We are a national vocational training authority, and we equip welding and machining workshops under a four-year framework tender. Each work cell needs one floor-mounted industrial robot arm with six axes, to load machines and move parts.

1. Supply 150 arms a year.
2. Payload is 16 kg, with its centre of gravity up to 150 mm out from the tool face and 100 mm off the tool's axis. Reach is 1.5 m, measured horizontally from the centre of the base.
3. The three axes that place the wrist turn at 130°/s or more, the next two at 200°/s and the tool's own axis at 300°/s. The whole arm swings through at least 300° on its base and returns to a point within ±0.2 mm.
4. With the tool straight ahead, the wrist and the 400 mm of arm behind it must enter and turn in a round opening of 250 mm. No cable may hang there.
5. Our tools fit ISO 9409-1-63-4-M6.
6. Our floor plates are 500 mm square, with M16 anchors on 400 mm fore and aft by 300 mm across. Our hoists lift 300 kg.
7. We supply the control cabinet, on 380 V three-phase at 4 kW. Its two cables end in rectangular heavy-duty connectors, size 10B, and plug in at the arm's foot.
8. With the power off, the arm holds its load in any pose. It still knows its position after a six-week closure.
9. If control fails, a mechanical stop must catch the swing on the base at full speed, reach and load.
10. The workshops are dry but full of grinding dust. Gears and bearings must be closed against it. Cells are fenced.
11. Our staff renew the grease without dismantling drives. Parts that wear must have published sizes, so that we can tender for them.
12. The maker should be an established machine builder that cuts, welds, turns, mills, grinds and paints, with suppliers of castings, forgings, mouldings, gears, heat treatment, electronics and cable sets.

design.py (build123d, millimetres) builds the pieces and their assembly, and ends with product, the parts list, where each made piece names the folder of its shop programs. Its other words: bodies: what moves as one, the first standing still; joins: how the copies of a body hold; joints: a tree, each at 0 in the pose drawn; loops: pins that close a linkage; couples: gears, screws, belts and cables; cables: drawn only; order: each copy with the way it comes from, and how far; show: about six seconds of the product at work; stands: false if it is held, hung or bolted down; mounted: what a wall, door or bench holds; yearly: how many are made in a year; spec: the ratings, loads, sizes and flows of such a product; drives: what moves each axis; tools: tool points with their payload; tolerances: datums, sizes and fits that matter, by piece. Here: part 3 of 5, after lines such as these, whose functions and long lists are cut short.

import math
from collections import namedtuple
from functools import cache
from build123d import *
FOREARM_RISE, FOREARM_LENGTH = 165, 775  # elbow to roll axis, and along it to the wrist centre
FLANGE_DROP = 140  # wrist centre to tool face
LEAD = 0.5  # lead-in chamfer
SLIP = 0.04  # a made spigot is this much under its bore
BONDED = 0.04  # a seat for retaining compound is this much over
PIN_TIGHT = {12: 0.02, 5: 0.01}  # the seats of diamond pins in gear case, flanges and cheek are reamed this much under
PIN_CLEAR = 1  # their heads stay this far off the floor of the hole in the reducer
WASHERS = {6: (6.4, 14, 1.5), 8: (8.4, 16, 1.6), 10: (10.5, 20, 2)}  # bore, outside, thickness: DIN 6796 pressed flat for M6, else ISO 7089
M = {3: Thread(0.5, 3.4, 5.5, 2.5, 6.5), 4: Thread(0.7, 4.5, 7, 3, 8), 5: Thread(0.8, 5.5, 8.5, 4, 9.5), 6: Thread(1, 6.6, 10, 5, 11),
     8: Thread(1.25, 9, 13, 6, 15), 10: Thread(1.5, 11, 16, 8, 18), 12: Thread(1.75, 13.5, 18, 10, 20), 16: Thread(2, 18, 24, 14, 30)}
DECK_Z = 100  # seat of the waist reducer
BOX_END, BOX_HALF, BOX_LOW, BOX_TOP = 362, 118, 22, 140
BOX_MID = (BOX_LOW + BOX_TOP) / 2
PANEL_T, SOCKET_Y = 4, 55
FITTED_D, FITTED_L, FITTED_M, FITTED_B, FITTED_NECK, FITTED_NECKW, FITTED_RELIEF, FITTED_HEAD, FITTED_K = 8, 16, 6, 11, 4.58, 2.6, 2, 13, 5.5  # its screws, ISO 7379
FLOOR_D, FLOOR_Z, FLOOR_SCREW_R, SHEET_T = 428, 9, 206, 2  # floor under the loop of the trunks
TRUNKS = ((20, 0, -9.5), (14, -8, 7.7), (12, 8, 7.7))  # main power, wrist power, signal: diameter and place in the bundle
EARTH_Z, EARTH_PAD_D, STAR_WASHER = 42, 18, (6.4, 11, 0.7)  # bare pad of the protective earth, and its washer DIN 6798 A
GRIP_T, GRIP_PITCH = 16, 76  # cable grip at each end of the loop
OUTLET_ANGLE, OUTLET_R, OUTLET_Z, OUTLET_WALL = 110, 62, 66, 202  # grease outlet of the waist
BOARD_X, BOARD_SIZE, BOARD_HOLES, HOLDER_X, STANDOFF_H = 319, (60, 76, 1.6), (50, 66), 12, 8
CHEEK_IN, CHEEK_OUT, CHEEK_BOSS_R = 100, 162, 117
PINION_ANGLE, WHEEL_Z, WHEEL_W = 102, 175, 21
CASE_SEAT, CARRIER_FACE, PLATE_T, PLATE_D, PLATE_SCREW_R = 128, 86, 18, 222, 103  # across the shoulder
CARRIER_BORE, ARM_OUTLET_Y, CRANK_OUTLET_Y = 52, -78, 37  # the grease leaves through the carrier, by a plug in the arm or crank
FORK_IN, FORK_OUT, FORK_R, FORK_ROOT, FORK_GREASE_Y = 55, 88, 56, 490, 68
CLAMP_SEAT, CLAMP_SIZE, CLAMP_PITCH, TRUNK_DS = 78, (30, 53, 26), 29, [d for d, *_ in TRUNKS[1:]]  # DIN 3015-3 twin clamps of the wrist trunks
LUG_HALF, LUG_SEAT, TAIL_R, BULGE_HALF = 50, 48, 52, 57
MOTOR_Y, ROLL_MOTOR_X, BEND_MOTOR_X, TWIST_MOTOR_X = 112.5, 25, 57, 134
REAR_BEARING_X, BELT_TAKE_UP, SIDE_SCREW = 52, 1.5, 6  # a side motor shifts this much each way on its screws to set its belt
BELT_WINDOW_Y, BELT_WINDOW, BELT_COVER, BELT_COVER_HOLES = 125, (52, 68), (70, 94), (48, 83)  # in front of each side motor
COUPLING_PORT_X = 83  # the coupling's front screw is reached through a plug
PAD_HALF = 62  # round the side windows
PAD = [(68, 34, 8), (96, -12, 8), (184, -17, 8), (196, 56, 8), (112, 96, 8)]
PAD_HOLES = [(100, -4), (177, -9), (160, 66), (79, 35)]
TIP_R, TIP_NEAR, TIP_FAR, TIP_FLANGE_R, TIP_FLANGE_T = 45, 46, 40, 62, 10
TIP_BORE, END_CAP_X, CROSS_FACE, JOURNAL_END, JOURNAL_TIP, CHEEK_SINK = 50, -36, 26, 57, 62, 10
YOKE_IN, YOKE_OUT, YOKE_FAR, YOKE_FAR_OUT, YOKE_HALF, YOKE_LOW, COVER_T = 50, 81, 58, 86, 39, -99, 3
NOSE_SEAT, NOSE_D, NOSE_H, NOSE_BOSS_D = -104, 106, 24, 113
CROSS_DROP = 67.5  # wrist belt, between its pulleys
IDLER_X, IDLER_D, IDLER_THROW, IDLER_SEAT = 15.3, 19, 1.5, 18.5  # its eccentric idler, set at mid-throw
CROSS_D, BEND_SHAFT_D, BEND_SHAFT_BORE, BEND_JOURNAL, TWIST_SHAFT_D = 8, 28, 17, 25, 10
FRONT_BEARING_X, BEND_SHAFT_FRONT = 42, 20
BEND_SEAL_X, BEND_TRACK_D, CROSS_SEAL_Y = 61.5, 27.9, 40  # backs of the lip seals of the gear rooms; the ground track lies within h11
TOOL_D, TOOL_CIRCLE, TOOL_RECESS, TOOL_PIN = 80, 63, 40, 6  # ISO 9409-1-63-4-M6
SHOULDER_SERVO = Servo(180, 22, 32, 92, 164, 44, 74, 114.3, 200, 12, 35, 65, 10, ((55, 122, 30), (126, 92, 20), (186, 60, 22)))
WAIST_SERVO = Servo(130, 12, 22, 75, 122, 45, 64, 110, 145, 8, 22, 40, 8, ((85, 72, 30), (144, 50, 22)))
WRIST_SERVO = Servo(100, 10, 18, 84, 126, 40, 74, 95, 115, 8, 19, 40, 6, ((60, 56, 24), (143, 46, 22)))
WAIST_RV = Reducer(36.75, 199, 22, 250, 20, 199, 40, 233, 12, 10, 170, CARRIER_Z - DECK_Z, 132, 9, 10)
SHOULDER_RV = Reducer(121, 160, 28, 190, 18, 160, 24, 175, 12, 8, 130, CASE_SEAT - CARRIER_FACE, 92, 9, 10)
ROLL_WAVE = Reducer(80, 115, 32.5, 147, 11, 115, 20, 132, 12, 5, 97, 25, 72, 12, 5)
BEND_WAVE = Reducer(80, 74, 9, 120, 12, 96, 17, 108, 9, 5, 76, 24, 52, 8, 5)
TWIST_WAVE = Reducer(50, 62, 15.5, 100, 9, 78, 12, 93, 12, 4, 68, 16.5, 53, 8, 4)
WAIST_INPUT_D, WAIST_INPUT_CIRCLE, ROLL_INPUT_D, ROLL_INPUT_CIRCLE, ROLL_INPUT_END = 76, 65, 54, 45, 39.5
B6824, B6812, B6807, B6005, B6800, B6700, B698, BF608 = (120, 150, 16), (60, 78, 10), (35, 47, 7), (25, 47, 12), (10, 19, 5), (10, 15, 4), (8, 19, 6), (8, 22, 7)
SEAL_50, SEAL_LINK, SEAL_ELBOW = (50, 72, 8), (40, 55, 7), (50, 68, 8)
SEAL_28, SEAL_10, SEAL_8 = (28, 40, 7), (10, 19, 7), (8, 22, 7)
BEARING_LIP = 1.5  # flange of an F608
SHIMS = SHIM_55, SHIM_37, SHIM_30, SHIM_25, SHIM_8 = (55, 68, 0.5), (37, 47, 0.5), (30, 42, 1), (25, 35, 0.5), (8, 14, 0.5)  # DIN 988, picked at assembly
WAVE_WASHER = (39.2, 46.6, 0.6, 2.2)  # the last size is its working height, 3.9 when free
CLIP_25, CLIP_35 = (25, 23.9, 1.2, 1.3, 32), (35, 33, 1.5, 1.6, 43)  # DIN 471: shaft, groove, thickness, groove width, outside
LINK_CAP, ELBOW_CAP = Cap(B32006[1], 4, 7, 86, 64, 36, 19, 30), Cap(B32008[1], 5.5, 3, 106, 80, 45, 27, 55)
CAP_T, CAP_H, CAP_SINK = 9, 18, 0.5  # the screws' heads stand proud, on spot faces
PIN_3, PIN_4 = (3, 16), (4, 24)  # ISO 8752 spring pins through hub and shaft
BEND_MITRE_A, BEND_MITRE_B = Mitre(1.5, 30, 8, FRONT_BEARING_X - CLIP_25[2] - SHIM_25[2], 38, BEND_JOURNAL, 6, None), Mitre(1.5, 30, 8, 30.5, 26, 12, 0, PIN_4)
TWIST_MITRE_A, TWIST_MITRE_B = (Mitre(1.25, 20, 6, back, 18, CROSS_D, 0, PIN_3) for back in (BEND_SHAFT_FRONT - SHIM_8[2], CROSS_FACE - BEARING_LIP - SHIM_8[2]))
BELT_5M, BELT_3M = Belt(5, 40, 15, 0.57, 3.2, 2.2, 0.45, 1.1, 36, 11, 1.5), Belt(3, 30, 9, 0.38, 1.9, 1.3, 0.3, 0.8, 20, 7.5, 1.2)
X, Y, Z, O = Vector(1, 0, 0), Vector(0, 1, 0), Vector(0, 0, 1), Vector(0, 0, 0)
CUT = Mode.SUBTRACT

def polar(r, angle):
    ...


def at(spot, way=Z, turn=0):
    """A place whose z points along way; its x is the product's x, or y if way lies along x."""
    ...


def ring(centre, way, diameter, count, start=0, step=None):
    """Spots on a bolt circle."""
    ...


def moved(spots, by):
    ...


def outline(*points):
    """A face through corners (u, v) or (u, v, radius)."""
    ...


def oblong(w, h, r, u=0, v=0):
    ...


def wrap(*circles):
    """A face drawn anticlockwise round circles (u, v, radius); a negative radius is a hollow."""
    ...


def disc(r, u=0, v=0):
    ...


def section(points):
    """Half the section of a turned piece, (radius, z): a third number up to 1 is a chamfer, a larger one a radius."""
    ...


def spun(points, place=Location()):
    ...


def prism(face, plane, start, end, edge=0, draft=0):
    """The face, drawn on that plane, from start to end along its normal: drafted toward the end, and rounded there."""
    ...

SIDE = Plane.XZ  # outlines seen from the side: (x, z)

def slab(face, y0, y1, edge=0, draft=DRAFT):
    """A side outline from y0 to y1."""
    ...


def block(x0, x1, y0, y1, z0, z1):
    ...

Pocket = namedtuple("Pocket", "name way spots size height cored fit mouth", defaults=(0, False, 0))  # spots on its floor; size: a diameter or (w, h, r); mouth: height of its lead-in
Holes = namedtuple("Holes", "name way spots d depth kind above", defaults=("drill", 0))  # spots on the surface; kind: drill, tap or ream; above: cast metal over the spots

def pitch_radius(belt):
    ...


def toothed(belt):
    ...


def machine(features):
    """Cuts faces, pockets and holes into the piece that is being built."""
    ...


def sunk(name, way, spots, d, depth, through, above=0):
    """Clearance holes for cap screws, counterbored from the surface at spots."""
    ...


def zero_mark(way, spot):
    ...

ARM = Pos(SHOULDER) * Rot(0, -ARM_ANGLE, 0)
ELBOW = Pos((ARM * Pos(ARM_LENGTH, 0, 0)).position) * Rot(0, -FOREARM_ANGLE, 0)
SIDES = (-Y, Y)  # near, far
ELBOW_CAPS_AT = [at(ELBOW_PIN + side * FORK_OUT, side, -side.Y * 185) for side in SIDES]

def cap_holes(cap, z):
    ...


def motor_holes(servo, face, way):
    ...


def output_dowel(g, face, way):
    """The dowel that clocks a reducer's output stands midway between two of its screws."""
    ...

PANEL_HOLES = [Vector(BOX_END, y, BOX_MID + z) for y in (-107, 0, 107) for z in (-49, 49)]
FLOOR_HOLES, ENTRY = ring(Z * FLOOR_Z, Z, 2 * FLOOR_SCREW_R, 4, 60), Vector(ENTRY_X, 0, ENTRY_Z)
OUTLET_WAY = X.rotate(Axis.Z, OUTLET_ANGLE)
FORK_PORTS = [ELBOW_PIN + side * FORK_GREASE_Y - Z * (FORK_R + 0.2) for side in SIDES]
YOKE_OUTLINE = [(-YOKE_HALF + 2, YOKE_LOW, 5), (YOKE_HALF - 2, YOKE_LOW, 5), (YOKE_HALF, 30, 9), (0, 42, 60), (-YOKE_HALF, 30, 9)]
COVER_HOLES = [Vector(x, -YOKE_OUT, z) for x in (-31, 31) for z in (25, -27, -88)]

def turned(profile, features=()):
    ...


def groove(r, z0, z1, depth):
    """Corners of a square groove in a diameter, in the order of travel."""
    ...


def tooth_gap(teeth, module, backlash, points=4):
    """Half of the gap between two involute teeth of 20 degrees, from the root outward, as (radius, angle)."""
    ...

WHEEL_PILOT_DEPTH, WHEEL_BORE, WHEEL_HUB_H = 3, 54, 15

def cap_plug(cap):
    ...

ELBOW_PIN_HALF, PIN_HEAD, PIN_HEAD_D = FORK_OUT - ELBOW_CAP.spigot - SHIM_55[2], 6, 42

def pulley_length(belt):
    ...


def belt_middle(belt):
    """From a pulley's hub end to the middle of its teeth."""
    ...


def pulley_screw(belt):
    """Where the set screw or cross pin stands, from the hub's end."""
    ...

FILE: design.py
# ---------------------------------------------------------------- wrist shafts (z runs back from the wrist centre)
REAR_BEARING_Z = FOREARM_LENGTH + REAR_BEARING_X
BEND_PULLEY_Z = REAR_BEARING_Z - pulley_length(BELT_5M)
CLIP_DEPTH = (CLIP_25[0] - CLIP_25[1]) / 2
BEND_SHAFT_END = REAR_BEARING_Z + B6005[2] + 6
KEY_6X4, KEY_3X3 = (6, 4, 14, 2.5), (3, 3, 12, 1.8)  # DIN 6885: width, height, length, depth in the shaft; the hollow one takes a low key, a size under its own
BEND_KEYS = [33.2, BEND_PULLEY_Z + 15]
SMALL_SEAT_R = (B698[1] + BONDED) / 2  # of the 698, and of the 6800 with the lip seal in front of it that shuts the hollow shaft
BEND_TRACK_END, TWIST_SEAL_Z, TWIST_SHOULDER = BEND_SEAL_X + 3, BEND_SHAFT_END - B6800[2] - 0.5, BEND_SHAFT_FRONT + B698[2] + SHIM_8[2]
BEND_SHAFT = [(SMALL_SEAT_R, BEND_SHAFT_FRONT, 0.3), (BEND_JOURNAL / 2, BEND_SHAFT_FRONT, LEAD), *groove(BEND_JOURNAL / 2, FRONT_BEARING_X - CLIP_25[3], FRONT_BEARING_X, CLIP_DEPTH),
              (BEND_JOURNAL / 2, FRONT_BEARING_X + B6005[2]), (BEND_TRACK_D / 2, FRONT_BEARING_X + B6005[2]), (BEND_TRACK_D / 2, BEND_TRACK_END), (BEND_SHAFT_D / 2, BEND_TRACK_END),
              (BEND_SHAFT_D / 2, BEND_PULLEY_Z, LEAD),
              (BEND_JOURNAL / 2, BEND_PULLEY_Z), *groove(BEND_JOURNAL / 2, REAR_BEARING_Z + B6005[2], REAR_BEARING_Z + B6005[2] + CLIP_25[3], CLIP_DEPTH), (BEND_JOURNAL / 2, BEND_SHAFT_END, LEAD),
              (SMALL_SEAT_R, BEND_SHAFT_END, 0.3), (SMALL_SEAT_R, TWIST_SEAL_Z - SEAL_10[2]), (BEND_SHAFT_BORE / 2, TWIST_SEAL_Z - SEAL_10[2]),
              (BEND_SHAFT_BORE / 2, BEND_SHAFT_FRONT + B698[2]), (SMALL_SEAT_R, BEND_SHAFT_FRONT + B698[2])]
TWIST_FRONT, TWIST_END = 10, FOREARM_LENGTH + TWIST_MOTOR_X - WRIST_SERVO.reach - 3
TWIST_KEY = FOREARM_LENGTH + COUPLING_PORT_X

# The twist shaft is a ground bar. The 698 at its front locates it, and it slides in the 6800 at the rear. The shim between gear and 698 sets the mesh, and the one behind the 698 the end play.
TWIST_SHAFT = [(0, TWIST_FRONT), (CROSS_D / 2, TWIST_FRONT, LEAD), (CROSS_D / 2, TWIST_SHOULDER), (TWIST_SHAFT_D / 2, TWIST_SHOULDER), (TWIST_SHAFT_D / 2, TWIST_END, LEAD), (0, TWIST_END)]
# A sealed 6700 halfway along lifts its whirling speed to 7200 rpm. Its bush floats on an O-ring, which takes up the tolerance and bow of the tube's drawn bore.
STEADY_Z, STEADY_L, STEADY_R, STEADY_GROOVE, STEADY_CORD = (BEND_SHAFT_FRONT + BEND_SHAFT_END) / 2, 12, 8.3, (6.5, 9, 1.5), 2
STEADY_BUSH = [((B6700[1] + BONDED) / 2, 0), (STEADY_R, 0), *groove(STEADY_R, *STEADY_GROOVE), (STEADY_R, STEADY_L, LEAD), (5.8, STEADY_L), (5.8, B6700[2] + 1),
               (6.8, B6700[2] + 1), (6.8, B6700[2]), ((B6700[1] + BONDED) / 2, B6700[2])]
WRIST_PULLEY_Z = JOURNAL_END + BEARING_LIP + SHIM_8[2]
CROSS_START, CROSS_END = 10, WRIST_PULLEY_Z + 19
CROSS_SHAFT = [(0, CROSS_START), (CROSS_D / 2, CROSS_START, LEAD), (CROSS_D / 2, CROSS_END, LEAD), (0, CROSS_END)]


def keyway(name, key, r, z):
    return Pocket(name, X, [(r - key[3], 0, z)], (key[0], key[2], key[0] / 2 - 0.01), key[3] + 1)


def mitre_fixing(m):
    """Where a mitre gear's cross pin or set screw stands, from the apex."""
    return m.back - (3.4 if m.pin else 7.5)


def cross_hole(z):
    return Holes("cross pin", X, [(CROSS_D / 2, 0, z)], PIN_3[0], CROSS_D + 0.5)


BEND_SHAFT_FEATURES = [keyway("keyway", KEY_6X4, BEND_JOURNAL / 2, z) for z in BEND_KEYS]
TWIST_SHAFT_FEATURES = [cross_hole(mitre_fixing(TWIST_MITRE_A)), keyway("keyway", KEY_3X3, TWIST_SHAFT_D / 2, TWIST_KEY)]
CROSS_SHAFT_FEATURES = [cross_hole(mitre_fixing(TWIST_MITRE_B)), cross_hole(WRIST_PULLEY_Z + pulley_screw(BELT_3M))]


def make_bend_shaft():
    return turned(BEND_SHAFT, BEND_SHAFT_FEATURES)


def make_twist_shaft():
    return turned(TWIST_SHAFT, TWIST_SHAFT_FEATURES)


def make_steady_bush():
    return turned(STEADY_BUSH)


def make_cross_shaft():
    return turned(CROSS_SHAFT, CROSS_SHAFT_FEATURES)


# ---------------------------------------------------------------- nose ring and tool flange (z toward the tool)
NOSE_SINK, NOSE_BEVEL, TOOL_T, TOOL_SINK, TOOL_RECESS_DEPTH = 7, 6, FLANGE_DROP + NOSE_SEAT - TWIST_WAVE.out_face, 10, 6
NOSE_RING = [(TWIST_WAVE.flange_d / 2, 0.3, LEAD), (NOSE_D / 2, 0.3, LEAD), (NOSE_D / 2, NOSE_H - NOSE_BEVEL), (NOSE_D / 2 - NOSE_BEVEL, NOSE_H),
             (TOOL_D / 2 + 0.6, NOSE_H, LEAD), (TOOL_D / 2 + 0.6, TWIST_WAVE.flange_t), (TWIST_WAVE.flange_d / 2, TWIST_WAVE.flange_t)]
NOSE_RING_HOLES = ring(Z * NOSE_H, Z, TWIST_WAVE.circle, TWIST_WAVE.screws, 15)
NOSE_FEATURES = sunk("screws", Z, NOSE_RING_HOLES, 4, NOSE_SINK, NOSE_H - TWIST_WAVE.flange_t)
TOOL_FLANGE = [(0, 0), (TWIST_WAVE.out_d / 2, 0), (TWIST_WAVE.out_d / 2, -3, LEAD), (TOOL_D / 2, -3, LEAD), (TOOL_D / 2, TOOL_T, 1), (TOOL_RECESS / 2, TOOL_T, LEAD),
               (TOOL_RECESS / 2, TOOL_T - TOOL_RECESS_DEPTH), (0, TOOL_T - TOOL_RECESS_DEPTH)]
TOOL_FLANGE_HOLES = ring(Z * TOOL_T, Z, TWIST_WAVE.out_circle, TWIST_WAVE.out_screws, 22.5)
TOOL_FEATURES = [*sunk("output screws", Z, TOOL_FLANGE_HOLES, 4, TOOL_SINK, TOOL_T),
                 Holes("tool screws, ISO 9409-1", Z, ring(Z * TOOL_T, Z, TOOL_CIRCLE, 4, 45), 6, 12, "tap"),
                 Holes("tool pin, ISO 9409-1", Z, ring(Z * TOOL_T, Z, TOOL_CIRCLE, 1), TOOL_PIN, 8, "ream"),
                 Holes("output dowel", Z, output_dowel(TWIST_WAVE, Z * TOOL_T, Z), 5 - PIN_TIGHT[5], TOOL_T + 1, "ream")]
NOSE_JIG, TOOL_JIG = [zero_mark(-Y, (0, -NOSE_D / 2, 13))], [zero_mark(-Y, (0, -TOOL_D / 2, TOOL_T - 7))]


def make_nose_ring():
    return turned(NOSE_RING, NOSE_FEATURES + NOSE_JIG)


def make_tool_flange():
    return turned(TOOL_FLANGE, TOOL_FEATURES + TOOL_JIG)


# ================================================================ sheet and board
SOCKET_CUT, SOCKET_HOLES = (65, 35), [(u, v) for u in (-41.5, 41.5) for v in (-16, 16)]  # bulkhead housing, size 10B
PANEL_TAPS = [Holes("socket screws", Z, [(y + u, v, PANEL_T) for y in (-SOCKET_Y, SOCKET_Y) for u, v in SOCKET_HOLES], 4, PANEL_T + 2, "tap")]


def panel_blank():
    with BuildPart() as panel:
        with BuildSketch():
            RectangleRounded(2 * BOX_HALF - 2, BOX_TOP - BOX_LOW - 4, 3)
            with Locations([(hole.Y, hole.Z - BOX_MID) for hole in PANEL_HOLES]):
                Circle(M[5].clear / 2, mode=CUT)
            with Locations((-SOCKET_Y, 0), (SOCKET_Y, 0)):
                RectangleRounded(*SOCKET_CUT, 3, mode=CUT)
        extrude(amount=PANEL_T)
    return panel.part


def make_connector_plate():
    with BuildPart() as panel:
        add(panel_blank())
        machine(PANEL_TAPS)
    return panel.part


def make_yoke_cover():
    with BuildPart() as cover:
        with BuildSketch():
            add(offset(outline(*YOKE_OUTLINE), -0.5))
            with Locations([(hole.X, hole.Z) for hole in COVER_HOLES]):
                Circle(M[4].clear / 2, mode=CUT)
        extrude(amount=COVER_T)
    return cover.part


def make_belt_cover():
    with BuildPart() as cover:
        with BuildSketch():
            RectangleRounded(*BELT_COVER, 6)
            with GridLocations(*BELT_COVER_HOLES, 2, 2):
                Circle(M[4].clear / 2, mode=CUT)
        extrude(amount=SHEET_T)
    return cover.part


def make_base_floor():  # water drains through the gap round it
    with BuildPart() as floor:
        with BuildSketch():
            Circle(FLOOR_D / 2)
            with Locations([(hole.X, hole.Y) for hole in FLOOR_HOLES]):
                Circle(M[6].clear / 2, mode=CUT)
        extrude(amount=SHEET_T)
    return floor.part


def make_battery_board():
    with BuildPart() as board:
        with BuildSketch():
            RectangleRounded(*BOARD_SIZE[:2], 2)
            with GridLocations(*BOARD_HOLES, 2, 2):
                Circle(1.6, mode=CUT)
            with GridLocations(2 * HOLDER_X, 0, 2, 1), Locations((-6, -23.3), (6, 23.3)):  # rivets of the AA holders
                Circle(1.3, mode=CUT)
        extrude(amount=BOARD_SIZE[2])
    return board.part


# ================================================================ bought pieces
def hexagon(across, z0, z1):
    return prism(outline(*(polar(across / math.sqrt(3), 60 * k) for k in range(6))), Plane.XY, z0, z1)


@cache
def make_screw(d, length):
    """ISO 4762."""
    with BuildPart() as screw:
        revolve(section([(0, -length), (d / 2, -length, d * 0.06), (d / 2, 0), (M[d].head / 2, 0), (M[d].head / 2, d, min(d / 10, 1)), (0, d)]), Axis.Z)
        add(hexagon(M[d].key, d * 0.45, d), mode=CUT)
    return screw.part


@cache
def make_button_screw(d, length):
    """ISO 7380."""
    with BuildPart() as screw:
        revolve(section([(0, -length), (d / 2, -length, 0.3), (d / 2, 0), (0.95 * d, 0), (0.95 * d, 0.15 * d), (0.5 * d, 0.55 * d), (0, 0.55 * d)]), Axis.Z)
        add(hexagon(0.625 * d, 0.2 * d, d), mode=CUT)
    return screw.part


@cache
def make_set_screw(d, length):
    """ISO 4026."""
    with BuildPart() as screw:
        revolve(section([(0, -length), (d / 2, -length, d / 10), (d / 2, 0), (0, 0)]), Axis.Z)
        add(hexagon(d / 2, -min(d * 0.6, length / 2), 0), mode=CUT)
    return screw.part


def make_dowel(d, length):
    return turned([(0, 0), (d / 2, 0, 0.5), (d / 2, length, 0.5), (0, length)])


def make_diamond_pin(d, length):
    """Its shank lies under z = 0. The head bears on two lands and is relieved along x, so that it clocks a piece without fighting its pilot."""
    r, half = d / 2, length / 2
    with BuildPart() as pin:
        revolve(section([(0, -half), (r, -half, LEAD), (r, 0), (r - SLIP / 2, 0), (r - SLIP / 2, half, LEAD), (0, half)]), Axis.Z)
        relief = outline((0.2 * r, -1.1 * r), (d, -1.1 * r), (d, 1.1 * r), (0.2 * r, 1.1 * r), (0.9 * r, 0))
        add([Rot(0, 0, turn) * prism(relief, Plane.XY, 0, half) for turn in (0, 180)], mode=CUT)
    return pin.part


def make_fitted_screw():
    """ISO 7379; the shoulder's end on z = 0."""
    down = (Align.CENTER, Align.CENTER, Align.MAX)
    with BuildPart() as screw:
        with Locations((0, 0, FITTED_L + FITTED_K)):
            Cylinder(FITTED_HEAD / 2, FITTED_K, align=down)
        chamfer(screw.edges().group_by(Axis.Z)[-1], 0.04 * FITTED_HEAD)
        with BuildSketch(Plane.XY.offset(FITTED_L + FITTED_K)):
            RegularPolygon(2, 6, major_radius=False)
        extrude(amount=-3.3, mode=CUT)
        with Locations((0, 0, FITTED_L)):
            Cylinder(0.47 * FITTED_D, FITTED_RELIEF, align=down)
        with Locations((0, 0, FITTED_L - FITTED_RELIEF)):
            Cylinder(FITTED_D / 2, FITTED_L - FITTED_RELIEF, align=down)
        chamfer(screw.edges().group_by(Axis.Z)[0], 0.03 * FITTED_D)
        Cylinder(FITTED_NECK / 2, FITTED_NECKW, align=down)
        with Locations((0, 0, -FITTED_NECKW)):
            Cylinder(FITTED_M / 2, FITTED_B - FITTED_NECKW, align=down)
        chamfer(screw.edges().group_by(Axis.Z)[0], 0.6 * M[FITTED_M].pitch)
    return screw.part


def make_key(key):
    return prism(oblong(key[0], key[2], key[0] / 2 - 0.01), Plane.XY, 0, key[1])


def make_circlip(clip):
    with BuildPart() as part:
        extrude(disc(clip[4] / 2) - disc(clip[1] / 2) - oblong(clip[4], clip[0] / 6, 0, clip[4] / 2), clip[2], Z)
    return part.part


def make_eye_bolt(d):
    """DIN 580; the ring lies in the xz plane."""
    outer, inner, collar, high, long = {12: (54, 30, 30, 53, 20.5), 6: (28, 16, 17, 28, 11)}[d]
    with BuildPart() as eye:
        revolve(section([(0, -long), (d / 2, -long, 0.5), (d / 2, 0), (collar / 2, 0), (collar / 2, d / 4), (d / 2, d * 0.8), (0, d * 0.8)]), Axis.Z)
        with Locations(at(Z * (high - outer / 2 + 0.5), Y)):
            Torus((outer + inner) / 4, (outer - inner) / 4)
    return eye.part


def make_spring_pin(pin):
    d, length = pin
    with BuildPart() as part:
        revolve(section([(0.3 * d, 0), (d / 2, 0, 0.4), (d / 2, length, 0.4), (0.3 * d, length)]), Axis.Z)
        add(block(0, d, -0.2, 0.2, 0, length), mode=CUT)
    return part.part


NIPPLE_D, NIPPLE_DEEP, NIPPLE_AF, NIPPLE_BODY, NIPPLE_HEAD = 6, 5.5, 7, 3, 6.5  # DIN 71412 A M6


def make_grease_nipple():
    with BuildPart() as nipple:
        Cylinder(NIPPLE_D / 2, NIPPLE_DEEP, align=(Align.CENTER, Align.CENTER, Align.MAX))
        chamfer(nipple.edges().group_by(Axis.Z)[0], 0.6)
        with BuildSketch():
            RegularPolygon(NIPPLE_AF / 2, 6, major_radius=False, rotation=30)
        extrude(amount=NIPPLE_BODY)
        with BuildSketch(Plane(origin=(0, 0, NIPPLE_BODY), x_dir=X, z_dir=-Y)):
            Polygon((0, 0), (3, 0), (2.45, 1.4), (2.45, 2.8), (NIPPLE_HEAD / 2, 3.8), (NIPPLE_HEAD / 2, 4.9), (1.6, 7.5), (0, 7.5), align=None)
        revolve(axis=Axis.Z)
        with Locations((0, 0, NIPPLE_BODY + 7.5)):
            Cylinder(1, 1, mode=CUT)
            with Locations((0, 0, -0.9)):
                Sphere(0.9)  # the ball that closes it
        with Locations((0, 0, -NIPPLE_DEEP)):
            Cylinder(1.25, NIPPLE_DEEP + NIPPLE_BODY, align=(Align.CENTER, Align.CENTER, Align.MIN), mode=CUT)
    return nipple.part


def make_collar_plug():
    with BuildPart() as plug:
        revolve(section([(0, -8), (4, -8, 0.6), (4, 0), (6.5, 0), (6.5, 3, 1), (0, 3)]), Axis.Z)
        add(hexagon(4, -1, 3), mode=CUT)
    return plug.part


FITTING_L = 16


def make_tube_fitting(angled):
    """A push-in fitting on an M8 stud; the tube of the angled one leaves along x."""
    with BuildPart() as fitting:
        revolve(section([(0, -7), (4, -7, LEAD), (4, 0), (6, 0), (6, FITTING_L + 2 * angled, 1), (0, FITTING_L + 2 * angled)]), Axis.Z)
        add(hexagon(13, 0, 4))
        if angled:
            add(spun([(0, 0), (5.5, 0), (5.5, FITTING_L, 1), (0, FITTING_L)], at(Z * (DECK_Z - WAIST_RV.back - OUTLET_Z), X)))
    return fitting.part


def make_idler():  # hub, bearing and roller as one
    low = WRIST_PULLEY_Z + belt_middle(BELT_3M) - JOURNAL_END - 5.5
    with BuildPart() as idler:
        revolve(section([(0, 0), (6.5, 0), (6.5, low), (IDLER_D / 2, low, LEAD), (IDLER_D / 2, low + 11, LEAD), (0, low + 11)]), Axis.Z)
        add(hexagon(13, low + 11, low + 13))
        machine(sunk("screw", Z, [(0, IDLER_THROW, low + 13)], 4, low + 13 - IDLER_SEAT, low + 13))
    return idler.part


def make_standoff():
    with BuildPart() as post:
        add(hexagon(5.5, 0, STANDOFF_H))
        revolve(section([(0, -6), (1.5, -6), (1.5, 0), (0, 0)]), Axis.Z)
        revolve(section([(0, 2), (1.5, 2), (1.5, STANDOFF_H), (0, STANDOFF_H)]), Axis.Z, mode=CUT)
    return post.part


def make_seal(size):
    """A radial shaft seal; its open side looks along z."""
    r, outer, w = size[0] / 2, size[1] / 2, size[2]
    case = outer - min(2, (outer - r) / 3)
    return turned([(r + 1.6, 0), (outer, 0, LEAD), (outer, w), (case, w), (case, 2), (r + 2.6, 2), (r + 2.6, w - 0.5), (r + 1.4, w - 0.5), (r, w * 0.7), (r + 1.4, 2)])


def make_end_cap(d):
    return turned([(0, 0), (d / 2, 0, LEAD), (d / 2, 7), (d / 2 - 2, 7), (d / 2 - 2, 2), (0, 2)])


def make_shim(size):
    return turned([(size[0] / 2, 0), (size[1] / 2, 0), (size[1] / 2, size[2]), (size[0] / 2, size[2])])


def make_star_washer():
    """Its twisted teeth are drawn pressed flat."""
    with BuildPart() as washer:
        add(make_shim(STAR_WASHER))
        with PolarLocations(STAR_WASHER[1] / 2, 12):
            Box(2.4, 0.5, 3, mode=CUT)
    return washer.part


def make_wave_washer():
    bore, outer, thick, high = WAVE_WASHER
    wave = lambda d: Edge.make_spline([(*polar(d / 2, angle), (high - thick) / 2 + polar((high - thick) / 2, 3 * angle)[0]) for angle in range(0, 360, 10)], periodic=True)
    with BuildPart() as washer:
        extrude(Face.make_surface_from_curves(wave(bore), wave(outer)), thick, Z)
    return washer.part


LUG_T, LUG_END, LUG_AXIS = 0.8, 16, 2  # ring terminal DIN 46234 6-2.5


def make_ring_terminal():
    with BuildPart() as lug:
        extrude(wrap((0, 0, 5.5), (11, 0, 1.7)) - disc(3.25), LUG_T, Z)
        add(Solid.make_cylinder(LUG_AXIS - 0.1, LUG_END - 11, Plane(at((11, 0, LUG_AXIS), X))))
    return lug.part


def make_o_ring(floor_r, cord):
    """Stretched onto the floor of its groove; the bore squeezes it by a sixth."""
    with BuildPart() as o_ring:
        Torus(floor_r + cord / 2, cord / 2)
    return o_ring.part


def make_cable_grip():  # its two halves and their inserts as one
    with BuildPart() as grip:
        with BuildSketch():
            add(wrap((-GRIP_PITCH / 2, 0, 8), (0, 0, 28), (GRIP_PITCH / 2, 0, 8), (0, 0, 28)))
            add([disc(d / 2, u, v) for d, u, v in TRUNKS], mode=CUT)
            with GridLocations(GRIP_PITCH, 0, 2, 1):
                Circle(M[5].clear / 2, mode=CUT)
        extrude(amount=GRIP_T)
    return grip.part


TIE_D, TRUNK_TIE_D, TIE_W = 20, 41, 3.6


def make_cable_tie(d):
    with BuildPart() as tie:
        revolve(section([(d / 2, 0), (d / 2 + 1.2, 0), (d / 2 + 1.2, TIE_W), (d / 2, TIE_W)]), Axis.Z)
        add(block(d / 2 + 0.6, d / 2 + 5, -3, 3, -1, TIE_W + 1))
    return tie.part


def make_cable_clamp():  # its two halves and cover plate as one
    with BuildPart() as clamp:
        add(prism(oblong(*CLAMP_SIZE[:2], 3), Plane.XY, 0, CLAMP_SIZE[2]))
        add([slab(disc(d / 2, 0, CLAMP_SIZE[2] / 2), -20, 20, 0, 0).rotate(Axis.Z, 90).translate(Y * -side.Y * CLAMP_PITCH / 2) for side, d in zip(SIDES, TRUNK_DS)], mode=CUT)
        machine([Holes("screw", Z, [Z * CLAMP_SIZE[2]], M[8].clear, CLAMP_SIZE[2] + 1)])
    return clamp.part


def ball_race(size):
    r, outer, w = size[0] / 2, size[1] / 2, size[2]
    return r, outer, w, r + 0.3 * (outer - r), min(0.28 * w, 0.3 * (outer - r))


def make_inner_ring(size):
    """Of a ball bearing, with the row of balls as one ring."""
    r, outer, w, land, ball = ball_race(size)
    top = (r + outer) / 2 + ball
    return turned([(r, 0, 0.2), (land, 0), (land, w / 2 - ball), (top, w / 2 - ball, ball * 0.6), (top, w / 2 + ball, ball * 0.6), (land, w / 2 + ball), (land, w), (r, w, 0.2)])


def make_outer_ring(size, lip=0):
    """Of a ball bearing, with its seals; lip: a flange at z = 0."""
    r, outer, w, land, ball = ball_race(size)
    top, gap = (r + outer) / 2 + ball + 0.05, 0.05
    skin = [(outer + lip, 0), (outer + lip, lip), (outer, lip)] if lip else [(outer, 0, 0.2)]
    face = outer - 0.3 * (outer - r)
    return turned([(land + gap, 0.3), (face, 0.3), (face, 0), *skin, (outer, w, 0.2), (face, w), (face, w - 0.3), (land + gap, w - 0.3), (land + gap, w / 2 + ball + gap),
                   (top, w / 2 + ball + gap, ball * 0.6), (top, w / 2 - ball - gap, ball * 0.6), (land + gap, w / 2 - ball - gap)])


def cup_radius(size, z):
    return size[1] / 2 - 2 - (0.76 * size[2] - z) * math.tan(math.radians(15))


def make_taper_cup(size):
    """The outer ring of a taper roller bearing, its back on z = 0."""
    w = 0.76 * size[2]
    return turned([(cup_radius(size, 0), 0), (size[1] / 2, 0, 0.8), (size[1] / 2, w), (cup_radius(size, w), w)])


def make_taper_cone(size):
    """Its inner ring, with the rollers as one cone."""
    r, w = size[0] / 2, size[2]
    return turned([(r, 0.6), (r + 3, 0.6), (r + 3, 2), (cup_radius(size, 2) - 0.04, 2), (cup_radius(size, w - 3.5) - 0.04, w - 3.5), (r + 6, w - 2), (r + 6, w), (r, w, 0.8)])


# ---------------------------------------------------------------- servo motors: flange on z = 0, shaft along z, sockets toward -y
def notched(s, inset):
    h, n = s.frame / 2 - inset, s.frame / 2 - s.notch
    quarter = [(h, n), (n + 5, n), (n, n + 5), (n, h)]
    return outline(*(tuple(Vector(u, v).rotate(Axis.Z, 90 * k))[:2] for k in range(4) for u, v in quarter))


def octagon(across, corner):
    h = across / 2
    return outline(*(tuple(Vector(u, v).rotate(Axis.Z, 90 * k))[:2] for k in range(4) for u, v in ((h, h - corner), (h - corner, h))))


KEY_PROUD, SOCKET_L = 2.5, 10
SERVO_EYES = {SHOULDER_SERVO: [(Vector(-48, -89, -42), -Y)], WAIST_SERVO: [(Vector(10, 56, -WAIST_SERVO.body), -Z)]}


def make_servo_case(s):
    half, n = s.frame / 2, s.frame / 2 - s.notch
    with BuildPart() as case:
        extrude(octagon(s.frame, s.frame * 0.11), s.flange, -Z)
        Cylinder(s.pilot / 2, 8)
        add(prism(notched(s, 1), Plane.XY, -s.flange, -s.stator))
        add(prism(notched(s, 0), Plane.XY, -s.stator, -s.body, 1))
        rib = [block(half - 5, half, v - n * 0.06, v + n * 0.06, -s.stator, -s.flange) for v in (-n * 0.76, -n * 0.52, n * 0.52, n * 0.76)]
        add([Rot(0, 0, 90 * k) * r for k in range(3) for r in rib], mode=CUT)
        add(spun([(0, -s.body), (half * 0.74 + 8 * (s.frame < 120), -s.body), (half * 0.74 + 8 * (s.frame < 120), -s.body - 3, 1), (0, -s.body - 3)]))  # encoder's base
        add(prism(octagon(s.cap_w, s.cap_w * 0.2), Plane.XY, -s.body, -s.body - s.cap, 2))
        for z, out, d in s.sockets:
            add(prism(oblong(d + 10, d + 8, 3, 0, -z), SIDE, 0, out))
            add(Solid.make_cylinder(d / 2, SOCKET_L, Plane(at((0, -out, -z), -Y))))
        tie = [Vector(u, v, -s.body).rotate(Axis.Z, 90 * k) for k in range(4) for u, v in ((half - 7, n - 9),)]
        encoder = ring(Z * -s.body, Z, s.frame * 0.64, 3, 90) * (s.frame > 150)
        machine([Holes("flange", Z, motor_holes(s, O, Z), M[s.screw].clear, s.flange), Pocket("tie screws", -Z, moved(tie, Z * 2), s.frame / 20, 3), Pocket("encoder screws", -Z, encoder, 13, 4)])
        for spot in encoder:
            add(at(spot, -Z) * make_screw(5, 4))
        machine([Pocket("eye", way, [spot - way * 13], 6, 15) for spot, way in SERVO_EYES.get(s, [])])
        add(servo_core(s, 0.05), mode=CUT)
    return case.part


def servo_core(s, gap):
    """Rotor, brake disc and encoder disc on the shaft."""
    r, rotor, journal = s.shaft / 2 + gap, s.frame * 0.27 + 10 * gap, s.shaft * 0.4 + gap
    steps = [(r, 5), (r, -s.flange - 4 + gap), (rotor, -s.flange - 4 + gap), (rotor, -s.body * 0.68 - gap), (journal, -s.body * 0.68 - gap), (journal, -s.body * 0.8 + gap), (rotor, -s.body * 0.8 + gap),
             (rotor, -s.body * 0.8 - 5 - gap), (journal, -s.body * 0.8 - 5 - gap), (journal, -s.body - 14 + gap), (20 + gap, -s.body - 14 + gap), (20 + gap, -s.body - 16 - gap), (0, -s.body - 16 - gap)]
    return spun([(0, 5), *steps])


def make_servo_rotor(s):
    with BuildPart() as rotor:
        add(servo_core(s, 0))
        revolve(section([(0, 0), (s.shaft / 2, 0), (s.shaft / 2, s.reach, 1), (0, s.reach)]), Axis.Z)
        add(prism(oblong(s.key, s.reach - 14, s.key / 2 - 0.01, 0, s.reach / 2 + 5), Plane.YZ, s.shaft / 2 - 3, s.shaft / 2 + KEY_PROUD))
        if s is SHOULDER_SERVO:
            machine([Pocket("end thread", Z, [Z * (s.reach - 22)], 8, 22)])
    return rotor.part


PLUG_BEND, PLUG_EXIT = {20: 46, 22: 46, 24: 46, 30: 58}, 40  # from the socket's base to the plug's bend, and on to the cable


def make_plug(d):
    """An angled military plug: coupling nut on z = 0, cable toward x. The three small couplings share one back shell."""
    r, high = max(d, 24) / 2, PLUG_BEND[d]
    knee = r + 1
    with BuildPart() as plug:
        revolve(section([(0, SOCKET_L + 0.5), (d / 2, SOCKET_L + 0.5), (d / 2, 1), (r + 3.5, 1, 1), (r + 3.5, 17, 1), (r + 1, 17), (r + 1, 21), (r + 2.5, 21, 1), (r + 2.5, high - knee, 1), (0, high - knee)]), Axis.Z)
        revolve(Pos(0, 0, high - knee) * disc(r), Axis((knee, 0, high - knee), Y), 90)
        add(spun([(0, knee), (r + 2, knee, 1), (r + 2, 26, 1), (r - 2, 26), (r - 2, 30), (r - 0.5, 30, 1), (r - 0.5, PLUG_EXIT, 1), (0, PLUG_EXIT)], at(Z * high, X)))
    return plug.part


BOOT_L, STRAIGHT_PLUG_L = 20, 44


def make_boot():
    """Shrunk over the back shell of a small plug, which lies on z = 0."""
    return turned([(11.55, -8), (12.8, -8), (12.8, 1), (TIE_D / 2, 7), (TIE_D / 2, BOOT_L, 1), (8, BOOT_L), (8, 0), (11.55, 0)])


def make_straight_plug(d):
    r = d / 2
    return turned([(0, SOCKET_L + 0.5), (r, SOCKET_L + 0.5), (r, 1), (r + 2.5, 1, 1), (r + 2.5, 17, 1), (r, 17), (r, 32), (r - 2, 34), (r - 2, STRAIGHT_PLUG_L, 1), (0, STRAIGHT_PLUG_L)])


# ---------------------------------------------------------------- reducers: the case's seat on z = 0, the output toward z
def output_profile(g, bore, low, gap=0):
    r, middle = g.out_d / 2 + gap, g.body_end / 2
    return [(bore, low - gap), (r, low - gap), (r, middle - 3.5 - gap), (r + 3.5, middle), (r, middle + 3.5 + gap), (r, g.out_face, LEAD * (not gap)), (bore, g.out_face)]


def case_holes(g):
    return {WAIST_RV: ring(O, Z, g.circle, g.screws, 15), SHOULDER_RV: ring(O, Z, g.circle, g.screws, 15), ROLL_WAVE: ring(O, Z, g.circle, g.screws),
            BEND_WAVE: ring(O, Z, g.circle, g.screws, 60, 30), TWIST_WAVE: ring(O, Z, g.circle, g.screws, 15)}[g]


def output_holes(g):
    return ring(Z * g.out_face, Z, g.out_circle, g.out_screws, 22.5 * (g is TWIST_WAVE))


def output_pin(g):
    return (12, 30) if g.out_screw == 10 else (5, 16)


def output_dowel_hole(g):
    d, length = output_pin(g)
    return Pocket("dowel", Z, output_dowel(g, Z * (g.out_face - length / 2), Z), d, length / 2)


def output_thread(g):
    return {WAIST_RV: 22, ROLL_WAVE: 12, BEND_WAVE: 10, TWIST_WAVE: 8}[g]


INPUT_BORE = {WAIST_RV: 33, ROLL_WAVE: 22, BEND_WAVE: 6, TWIST_WAVE: 4}  # radius of the input where it passes the case
OUTPUT_LOW = {WAIST_RV: -10, ROLL_WAVE: -22, BEND_WAVE: 2.5, TWIST_WAVE: 1.5}


def wave_generator(g, gap):
    r, low = g.out_d / 2 - 11 + gap, OUTPUT_LOW[g]
    return [(r, low + 1 - gap), (r, low + 8 + gap)]


def make_reducer_case(g):
    with BuildPart() as case:
        revolve(section([(0, -g.back), (g.pilot / 2, -g.back, LEAD), (g.pilot / 2, 0), (g.flange_d / 2, 0), (g.flange_d / 2, g.flange_t, LEAD),
                         (g.body_d / 2, g.flange_t), (g.body_d / 2, g.body_end, LEAD), (0, g.body_end)]), Axis.Z)
        revolve(section(output_profile(g, 0, OUTPUT_LOW[g], 0.05)), Axis.Z, mode=CUT)
        Cylinder(27 if g is WAIST_RV else INPUT_BORE[g] + 0.05, 200, mode=CUT)
        if g is WAIST_RV:
            machine([Pocket("seal seat", -Z, [Z * (SEAL_50[2] - g.back)], SEAL_50[1], SEAL_50[2]), Pocket("grease outlet", -Z, [OUTLET_WAY * OUTLET_R + Z * (OUTPUT_LOW[g] + 1)], 8, g.back)])
        machine([Pocket("screws", Z, case_holes(g), g.screw if g is BEND_WAVE else M[g.screw].clear, g.flange_t)])
    return case.part


def make_reducer_output(g):
    hollow = g in (WAIST_RV, ROLL_WAVE)
    with BuildPart() as output:
        revolve(section(output_profile(g, INPUT_BORE[g] + 0.05 if hollow else 0, OUTPUT_LOW[g])), Axis.Z)
        (r, _), (_, top) = wave_generator(g, 0.05)
        add(Solid.make_cylinder(r, top - OUTPUT_LOW[g], Plane(origin=Z * OUTPUT_LOW[g])), mode=CUT)
        machine([Pocket("threads", Z, moved(output_holes(g), Z * -output_thread(g)), g.out_screw, output_thread(g)), output_dowel_hole(g)])
    return output.part


WAIST_INPUT_TOP = WHEEL_Z + WHEEL_PILOT_DEPTH - DECK_Z
WAIST_INPUT_HOLES, ROLL_INPUT_HOLES = ring(Z * WAIST_INPUT_TOP, Z, WAIST_INPUT_CIRCLE, 6), ring(Z * -ROLL_INPUT_END, Z, ROLL_INPUT_CIRCLE, 6)
# The gear on a solid input is set to its measured distance, then drilled and pinned: gear, its apex behind the seat, the input's end from the apex
STUB = {BEND_WAVE: (BEND_MITRE_B, TIP_FAR, 19), TWIST_WAVE: (TWIST_MITRE_A, -NOSE_SEAT - CROSS_DROP, 10)}


def make_reducer_input(g):
    r, (low, high) = INPUT_BORE[g], wave_generator(g, 0)
    drum = [(r, low[1]), low, high, (r, high[1])]
    with BuildPart() as shaft:
        if g is WAIST_RV:
            revolve(section([(27, low[1]), *drum[1:], (r, g.out_face + 2), (WAIST_INPUT_D / 2, g.out_face + 2), (WAIST_INPUT_D / 2, WAIST_INPUT_TOP, LEAD), (27, WAIST_INPUT_TOP)]), Axis.Z)
            machine([Pocket("threads", Z, moved(WAIST_INPUT_HOLES, Z * -11), 5, 11)])
        elif g is ROLL_WAVE:
            revolve(section([(18, -ROLL_INPUT_END), (ROLL_INPUT_D / 2, -ROLL_INPUT_END, LEAD), (ROLL_INPUT_D / 2, -g.back - 0.4), (r, -g.back - 0.4), *drum, (r, g.out_face - 1), (18, g.out_face - 1)]), Axis.Z)
            machine([Pocket("threads", -Z, moved(ROLL_INPUT_HOLES, Z * 6.5), 4, 6.5)])
        else:
            gear, apex, end = STUB[g]
            revolve(section([(0, end - apex), (r, end - apex, LEAD), *drum[:3], (0, high[1])]), Axis.Z)
            machine([Holes("cross pin", X, [(r, 0, mitre_fixing(gear) - apex)], gear.pin[0], 2 * r)])
    return shaft.part


RV_REAR, SLEEVE_D, SLEEVE_REAR, SLEEVE_END = 24, 50, 46, 34  # shoulder reducer: its back and its input gear, from the seat
SLEEVE_FLOOR = SHOULDER_SERVO.reach - (CHEEK_OUT + PLATE_T - CASE_SEAT)
CARRIER_SINK = 16


def shoulder_carrier_profile(bore, gap=0):
    g, r = SHOULDER_RV, SHOULDER_RV.out_d / 2 + gap
    ridge = lambda z: [(r, z - 4 - gap), (r + 4, z), (r, z + 4 + gap)]
    return [(bore, -RV_REAR), (r, -RV_REAR), *ridge(-14), *ridge(19), (r, g.out_face, LEAD * (not gap)), (bore, g.out_face)]


def make_shoulder_reducer_case():
    g = SHOULDER_RV
    with BuildPart() as case:
        revolve(section([(0, -RV_REAR), (g.body_d / 2, -RV_REAR, LEAD), (g.body_d / 2, -g.flange_t), (g.flange_d / 2, -g.flange_t, LEAD),
                         (g.flange_d / 2, 0, LEAD), (g.pilot / 2, 0), (g.pilot / 2, g.back, 1), (0, g.back)]), Axis.Z)
        revolve(section(shoulder_carrier_profile(0, 0.05)), Axis.Z, mode=CUT)
        machine([Pocket("screws", -Z, case_holes(g), M[g.screw].clear, g.flange_t)])
    return case.part


def make_shoulder_reducer_carrier():
    g = SHOULDER_RV
    with BuildPart() as carrier:
        revolve(section(shoulder_carrier_profile(CARRIER_BORE / 2)), Axis.Z)
        machine(sunk("screws", -Z, moved(output_holes(g), Z * (-g.out_face - RV_REAR)), g.out_screw, CARRIER_SINK, g.out_face + RV_REAR) + [output_dowel_hole(g)])
    return carrier.part

def make_shoulder_input_gear():
    s = SHOULDER_SERVO
    with BuildPart() as gear:
        revolve(section([(s.shaft / 2, -SLEEVE_REAR, LEAD), (SLEEVE_D / 2, -SLEEVE_REAR), (SLEEVE_D / 2, SLEEVE_FLOOR + 4, 1), (14, SLEEVE_FLOOR + 4),
                         (14, SLEEVE_END - 3, LEAD), (4.5, SLEEVE_END - 3), (4.5, SLEEVE_FLOOR), (s.shaft / 2, SLEEVE_FLOOR)]), Axis.Z)
        add(block(0, s.shaft / 2 + 3.3, -s.key / 2, s.key / 2, -SLEEVE_REAR, SLEEVE_FLOOR), mode=CUT)
    return gear.part


# ---------------------------------------------------------------- mitre gears (apex at the origin, hub along z), pulleys, belts
def make_mitre_gear(m, tooth_on_x):
    r, k = m.module * m.teeth / 2, math.sqrt(0.5)
    cone = r / k
    toe = 1 - m.face / cone
    heel = lambda height: (r + height * k, r - height * k)  # on the back cone, above the pitch line
    tip, root = heel(m.module), heel(-1.25 * m.module - 0.5)
    flank = tooth_gap(m.teeth / k, m.module, 0.16, 3)
    points = [Vector(heel(rv * math.cos(math.radians(a)) - cone)[0], way * rv * math.sin(math.radians(a)), heel(rv * math.cos(math.radians(a)) - cone)[1]) for way in (1, -1) for rv, a in flank[::way]]
    gap = Solid.make_loft([Wire.make_polygon([p * f for p in points]) for f in (toe - 0.08, 1.06)], ruled=True)
    hub = min(m.hub / 2, root[0])
    with BuildPart() as gear:
        revolve(section([(m.bore / 2, root[1] * toe), (root[0] * toe, root[1] * toe), (tip[0] * toe, tip[1] * toe), tip, root, (hub - 0.01, root[1]), (hub - 0.01, m.back - 0.5), (m.bore / 2 + 1.6, m.back - 0.5),
                         (m.bore / 2 + 1.6, m.back), (m.bore / 2, m.back)]), Axis.Z)
        add([Rot(0, 0, (n + 0.5 * tooth_on_x) * 360 / m.teeth) * gap for n in range(m.teeth)], mode=CUT)
        if m.key:
            add(block(0, m.bore / 2 + 1.8, -m.key / 2, m.key / 2, BEND_KEYS[0] - KEY_6X4[2] / 2 - 1, m.back), mode=CUT)
        machine([Holes("pin or set screw", X, [(m.hub / 2, 0, mitre_fixing(m))], *((m.pin[0], m.hub) if m.pin else (4, m.hub / 2)))])
    return gear.part


def make_pulley(belt, bore, flanges, key=None):
    """Hub end on z = 0; a single flange stands at the hub, so that the belt slides on; key: width and depth of its keyway."""
    outer, low, top = pitch_radius(belt) - belt.pld, belt.hub_l + belt.rim, pulley_length(belt)
    rim, nose = outer + belt.depth + 1.5, bore / 2 + 1.6
    end = [(outer - 3, top - belt.rim), (rim, top - belt.rim), (rim, top)] if flanges == 2 else [(outer - 3, top)]
    with BuildPart() as pulley:
        revolve(section([(bore / 2, 0), (nose, 0), (nose, 0.5), (belt.hub / 2, 0.5), (belt.hub / 2, belt.hub_l), (rim, belt.hub_l), (rim, low), (outer - 3, low), *end, (bore / 2, top, 1)]), Axis.Z)
        add(prism(toothed(belt) - disc(outer - 4), Plane.XY, low, end[0][1]))
        if key:
            add(block(0, bore / 2 + key[1], -key[0] / 2, key[0] / 2, 0, top), mode=CUT)
        if bore != BEND_JOURNAL:
            machine([Holes("pin or set screw", -X, [(-belt.hub / 2, 0, pulley_screw(belt))], *((4, belt.hub / 2) if key else (PIN_3[0], belt.hub)))])
    return pulley.part


def belt_line(belt, span, height=0, idler=None):
    """The pitch line round two equal pulleys, on the origin and at x = span, or a line that much outside it; idler: how far aside one stands on the belt's back."""
    r = pitch_radius(belt) + height
    return wrap((0, 0, r), (span, 0, r), *([(span / 2, idler, height - belt.back - 0.03 - IDLER_D / 2)] if idler else [])).outer_wire()


def belt_teeth(belt, span, idler=None):
    return round(belt_line(belt, span, 0, idler).length / belt.pitch)


def make_belt(belt, span, idler=None):
    """A tooth lies at the first end, and a gap at the other."""
    line, count = belt_line(belt, span, 0, idler), belt_teeth(belt, span, idler)
    start = line.param_at_point((-pitch_radius(belt), 0, 0))

    def along(s, height):
        part = (start + s / (count * belt.pitch)) % 1
        return line.position_at(part) + line.tangent_at(part).cross(Z) * height

    w, land = belt.groove / 2 - 0.25, 0.06 - belt.pld
    tooth = [(-w, land), (-w * 0.85, land - belt.depth * 0.55), (0, land - belt.depth + 0.2), (w * 0.85, land - belt.depth * 0.55), (w, land)]
    inside = Wire.make_polygon([along(k * belt.pitch + s, h) for k in range(count) for s, h in tooth])
    return prism(Face(belt_line(belt, span, belt.back, idler), [inside]), Plane.XY, -belt.width / 2, belt.width / 2)


COUPLING_L, COUPLING_GAP = 55, 6
COUPLING_SCREWS = (15, TWIST_MOTOR_X - COUPLING_GAP - COUPLING_PORT_X)


def make_coupling():
    """A bellows coupling with two keyed bores and a set screw over each key; the motor's end on z = 0."""
    s, folds = WRIST_SERVO, [point for z in (33, 36.5) for point in groove(17, z, z + 1.8, 3)]
    with BuildPart() as coupling:
        revolve(section([(s.shaft / 2, 0), (17, 0, LEAD), *folds, (17, COUPLING_L, LEAD), (B6800[0] / 2, COUPLING_L, LEAD), (B6800[0] / 2, 35), (s.shaft / 2, 35)]), Axis.Z)
        add([block(0, s.shaft / 2 + 2.8, -s.key / 2, s.key / 2, 0, 35), block(0, B6800[0] / 2 + 1.4, -KEY_3X3[0] / 2, KEY_3X3[0] / 2, 35, COUPLING_L)], mode=CUT)
        add([Solid.make_cylinder(2, 20, Plane(at(Z * z, X))) for z in COUPLING_SCREWS], mode=CUT)
    return coupling.part


# ---------------------------------------------------------------- connectors and harness distributors
HOOD_END, GLAND_END = 98, 121


def make_base_connector():
    """Bulkhead housing and hood of a rectangular heavy-duty connector, on the plate at z = 0."""
    with BuildPart() as hood:
        extrude(oblong(93, 43, 3), 4, Z)
        add(prism(oblong(71, 39, 4), Plane.XY, 0, 31))
        add(prism(oblong(73, 43, 4), Plane.XY, 31, HOOD_END, 4))
        add(prism(oblong(SOCKET_CUT[0] - 2, SOCKET_CUT[1] - 2, 3), Plane.XY, 0, -12))  # contact insert
        machine([Holes("screws", Z, [(u, v, 4) for u, v in SOCKET_HOLES], M[4].clear, 4)])
    return hood.part


def make_connector_latch():
    with BuildPart() as latch:
        add(prism(oblong(73, 47, 5) - oblong(71, 39, 4), Plane.XY, 25, 31))
        add([block(u - 5, u + 5, v - 1, v + 1, 28, 44) for u in (-20, 20) for v in (-22.5, 22.5)])
    return latch.part


def make_connector_gland():
    """M32, for cables of 14 to 21."""
    with BuildPart() as gland:
        revolve(section([(0, HOOD_END), (16, HOOD_END), (16, GLAND_END, 3), (0, GLAND_END)]), Axis.Z)
        add([hexagon(35, HOOD_END, HOOD_END + 5), hexagon(35, HOOD_END + 10, GLAND_END - 4)])
    return gland.part


POWER_BOX_SIZE, SIGNAL_BOX_SIZE, FOOT_T = (80, 110, 96), (38, 60, 98), 6
WRIST_BOX, WRIST_BOX_NEAR, WRIST_BOX_T = [(107, 40, 3), (137, 10, 3), (168, 10, 5), (168, 54, 5), (107, 54, 5)], -30, 4
# sockets of the trunks on each distributor: spot, way, thread
POWER_SOCKETS = [(Vector(POWER_BOX_SIZE[0] / 2, -24, 68), X, 45)]
SIGNAL_SOCKETS = [(Vector(-SIGNAL_BOX_SIZE[0] / 2, y, z), -X, d) for y, z, d in ((-12, 62, 30), (12, 24, 24))]
WRIST_TAILS = [(Vector(122, side.Y * 15, 25), -(X + Z).normalized(), d + 6) for side, d in zip(SIDES, TRUNK_DS[::-1])]  # the wrist's two trunks are moulded in, with a sleeve each


def socket_stubs(sockets):
    return [Solid.make_cylinder(d / 2, SOCKET_L + 1, Plane(at(spot - way, way))) for spot, way, d in sockets]


def make_distributor(size, origin, holes, sockets):
    """A moulded block where a trunk fans out into the motors' leads; its foot takes two screws."""
    spots = moved(holes, Z * FOOT_T - origin)
    middle = (spots[0] + spots[1]) / 2
    with BuildPart() as box:
        add(prism(oblong(*size[:2], 6), Plane.XY, 0, size[2], 3))
        extrude(oblong(38, 44, 6, middle.X, middle.Y - math.copysign(13, middle.Y)), FOOT_T, Z)
        add(socket_stubs(sockets))
        machine([Holes("screws", Z, spots, M[5].clear, FOOT_T)])
    return box.part


def make_wrist_distributor():
    with BuildPart() as box:
        add(slab(outline(*WRIST_BOX), PAD_HALF, WRIST_BOX_NEAR, 2, 0))
        add(slab(outline(*PAD), PAD_HALF, PAD_HALF + WRIST_BOX_T, 1, 0))
        add(socket_stubs(WRIST_TAILS))
        machine([Holes("screws", Y, [(x, PAD_HALF + WRIST_BOX_T, z) for x, z in PAD_HOLES], M[4].clear, WRIST_BOX_T)])
    return box.part


# ================================================================ where each copy stands, in the order of assembly
PLACES, BODIES = {}, {"base": []}
# The wrist belt is changed under its cover, and set by its idler. The two motor belts come off over the rear ends of the wrist shafts, with the middle motor, the bearing holder
# and the bend pulley out; the forearm stays on. Through the windows they are laid on the motors' pulleys, and their note is read while a spring balance draws each motor outward.
LOOPED = {"in_place": "wound"}  # an endless belt is folded in and looped over its pulleys by hand


def stand(name, body, *places):
    """Sets copies of a piece on a body, and gives their names."""
    first = len(PLACES.setdefault(name, []))
    PLACES[name] += places
    names = [f"{name}-{first + k + 1}" for k in range(len(places))]
    BODIES.setdefault(body, []).extend(names)
    return names


def z_of(place):
    return Plane(place).z_dir


def spot_of(place, *spot):
    return (place * Pos(*spot)).position


def plain(vector):
    return [round(v, 4) + 0.0 for v in vector]


def put(names, way, travel):
    return {"put": names, "from": plain(way), "travel": travel}


def led(names, frame, *moves):
    """A way in of several moves, given in a frame, from the piece's place outward."""
    return {"put": names, "path": [plain(spot_of(frame, *move) - frame.position) for move in moves]}


def push(name, body, place, travel, way=1):
    """A piece that goes in along its own z."""
    return put(stand(name, body, place), z_of(place) * way, travel)


def screws(d, length, body, frame, spots, way=Z, kind="Screw", path=()):
    places = [frame * at(spot, way) for spot in spots]
    names = stand(f"{kind} M{d}x{length}", body, *places)
    return led(names, frame, *path) if path else put(names, z_of(places[0]), length + 15)


def set_screw(d, length, body, frame, tip, way):
    return screws(d, length, body, frame, [Vector(tip) + way * length], way, "Set screw")


def washered(d, length, body, frame, spots, way=Z, path=()):
    """Screws with a washer under each head."""
    washers = stand(f"Washer {d}", body, *(frame * at(spot, way) for spot in spots))
    yield led(washers, frame, *path) if path else put(washers, z_of(frame * at(O, way)), length + 15)
    yield screws(d, length, body, frame, moved(spots, way * WASHERS[d][2]), way, path=path)


def dowels(d, length, body, frame, spots, way=Z):
    """Half their length stands out of the face."""
    return put(stand(f"Dowel {d}x{length}", body, *(frame * at(spot - way * length / 2, way) for spot in spots)), z_of(frame * at(O, way)), length + 5)


def diamond_pin(g, body, unit):
    """On the screw circle of a reducer's output, relieved toward its axis. Only a shoulder reducer's carrier has an open back for the anvil:
    at the other reducers the shank is pressed, on the bench, into the piece that sits on the output, and the head slips into the reducer."""
    (d, length), (spot,) = output_pin(g), output_dowel(g, Z * g.out_face, Z)
    middle, head = (spot, Z) if g is SHOULDER_RV else (spot + Z * PIN_CLEAR, -Z)
    return push(f"Diamond pin {d}x{length}", body, unit * Plane(origin=middle, x_dir=spot - Z * g.out_face, z_dir=head).location, length)


def cross_pin(pin, body, place, z):
    return put(stand(f"Spring pin {pin[0]}x{pin[1]}", body, place * at((-pin[1] / 2, 0, z), X)), Plane(place).x_dir, 70)


def bearing(name, inner_body, outer_body, place):
    return stand(name + " inner ring", inner_body, place) + stand(name + " outer ring", outer_body, place)


def group(name, *steps):
    return {"group": name, "steps": list(steps)}


def first(names):
    return {"put": names}


def reducer(name, place, bodies, turn=0):
    return [*stand(f"{name} reducer case", bodies[0], place), *stand(f"{name} reducer output", bodies[1], place), *stand(f"{name} reducer input", bodies[2], place * Rot(0, 0, turn))]


def servo(name, body, rotor_body, place, rotor_place):
    return first(stand(f"{name} servo", body, place) + stand(f"{name} rotor", rotor_body, rotor_place))


def servo_screws(s, length, body, place):
    return screws(s.screw, length, body, place, motor_holes(s, Z * -s.flange, Z), -Z)


def side_motor_screws(place):
    return washered(SIDE_SCREW, 25, "elbow housing", place, motor_holes(WRIST_SERVO, Z * -WRIST_SERVO.flange, Z), -Z)


def capped(name, cap, body, place):
    yield push(name, body, place, 30)
    yield screws(5, 20, body, place, cap_holes(cap, CAP_T - CAP_SINK), kind="Painted screw")
    yield push("Collar plug", body, place * Pos(cap_plug(cap)), 20)


def elbow_pivot():
    yield push("Elbow pin", "elbow housing", ELBOW * at(O, Y), 2 * FORK_OUT + 20, -1)
    yield push("Elbow spacer", "elbow housing", ELBOW * at(Y * LUG_SEAT, Y), 60)
    for side, cap in zip(SIDES, ELBOW_CAPS_AT):
        out = ELBOW * at(O, side)
        race = out * at(Z * ELBOW_PIN_HALF, -Z)
        yield push("Elbow seal", "upper arm", out * Pos(0, 0, FORK_IN), 60)
        yield put(stand("Elbow bearing cone", "elbow housing", race) + stand("Elbow bearing cup", "upper arm", race), side, 50)
        yield push("Shim 55x68", "upper arm", out * Pos(0, 0, ELBOW_PIN_HALF), 30)
        yield from capped("Elbow cap", ELBOW_CAP, "upper arm", ARM * cap)
    yield screws(6, 8, "upper arm", ARM, [FORK_PORTS[0] + Z * 2], -Z, "Set screw")
    yield push("Grease nipple", "upper arm", ARM * at(FORK_PORTS[1], -Z), 15)
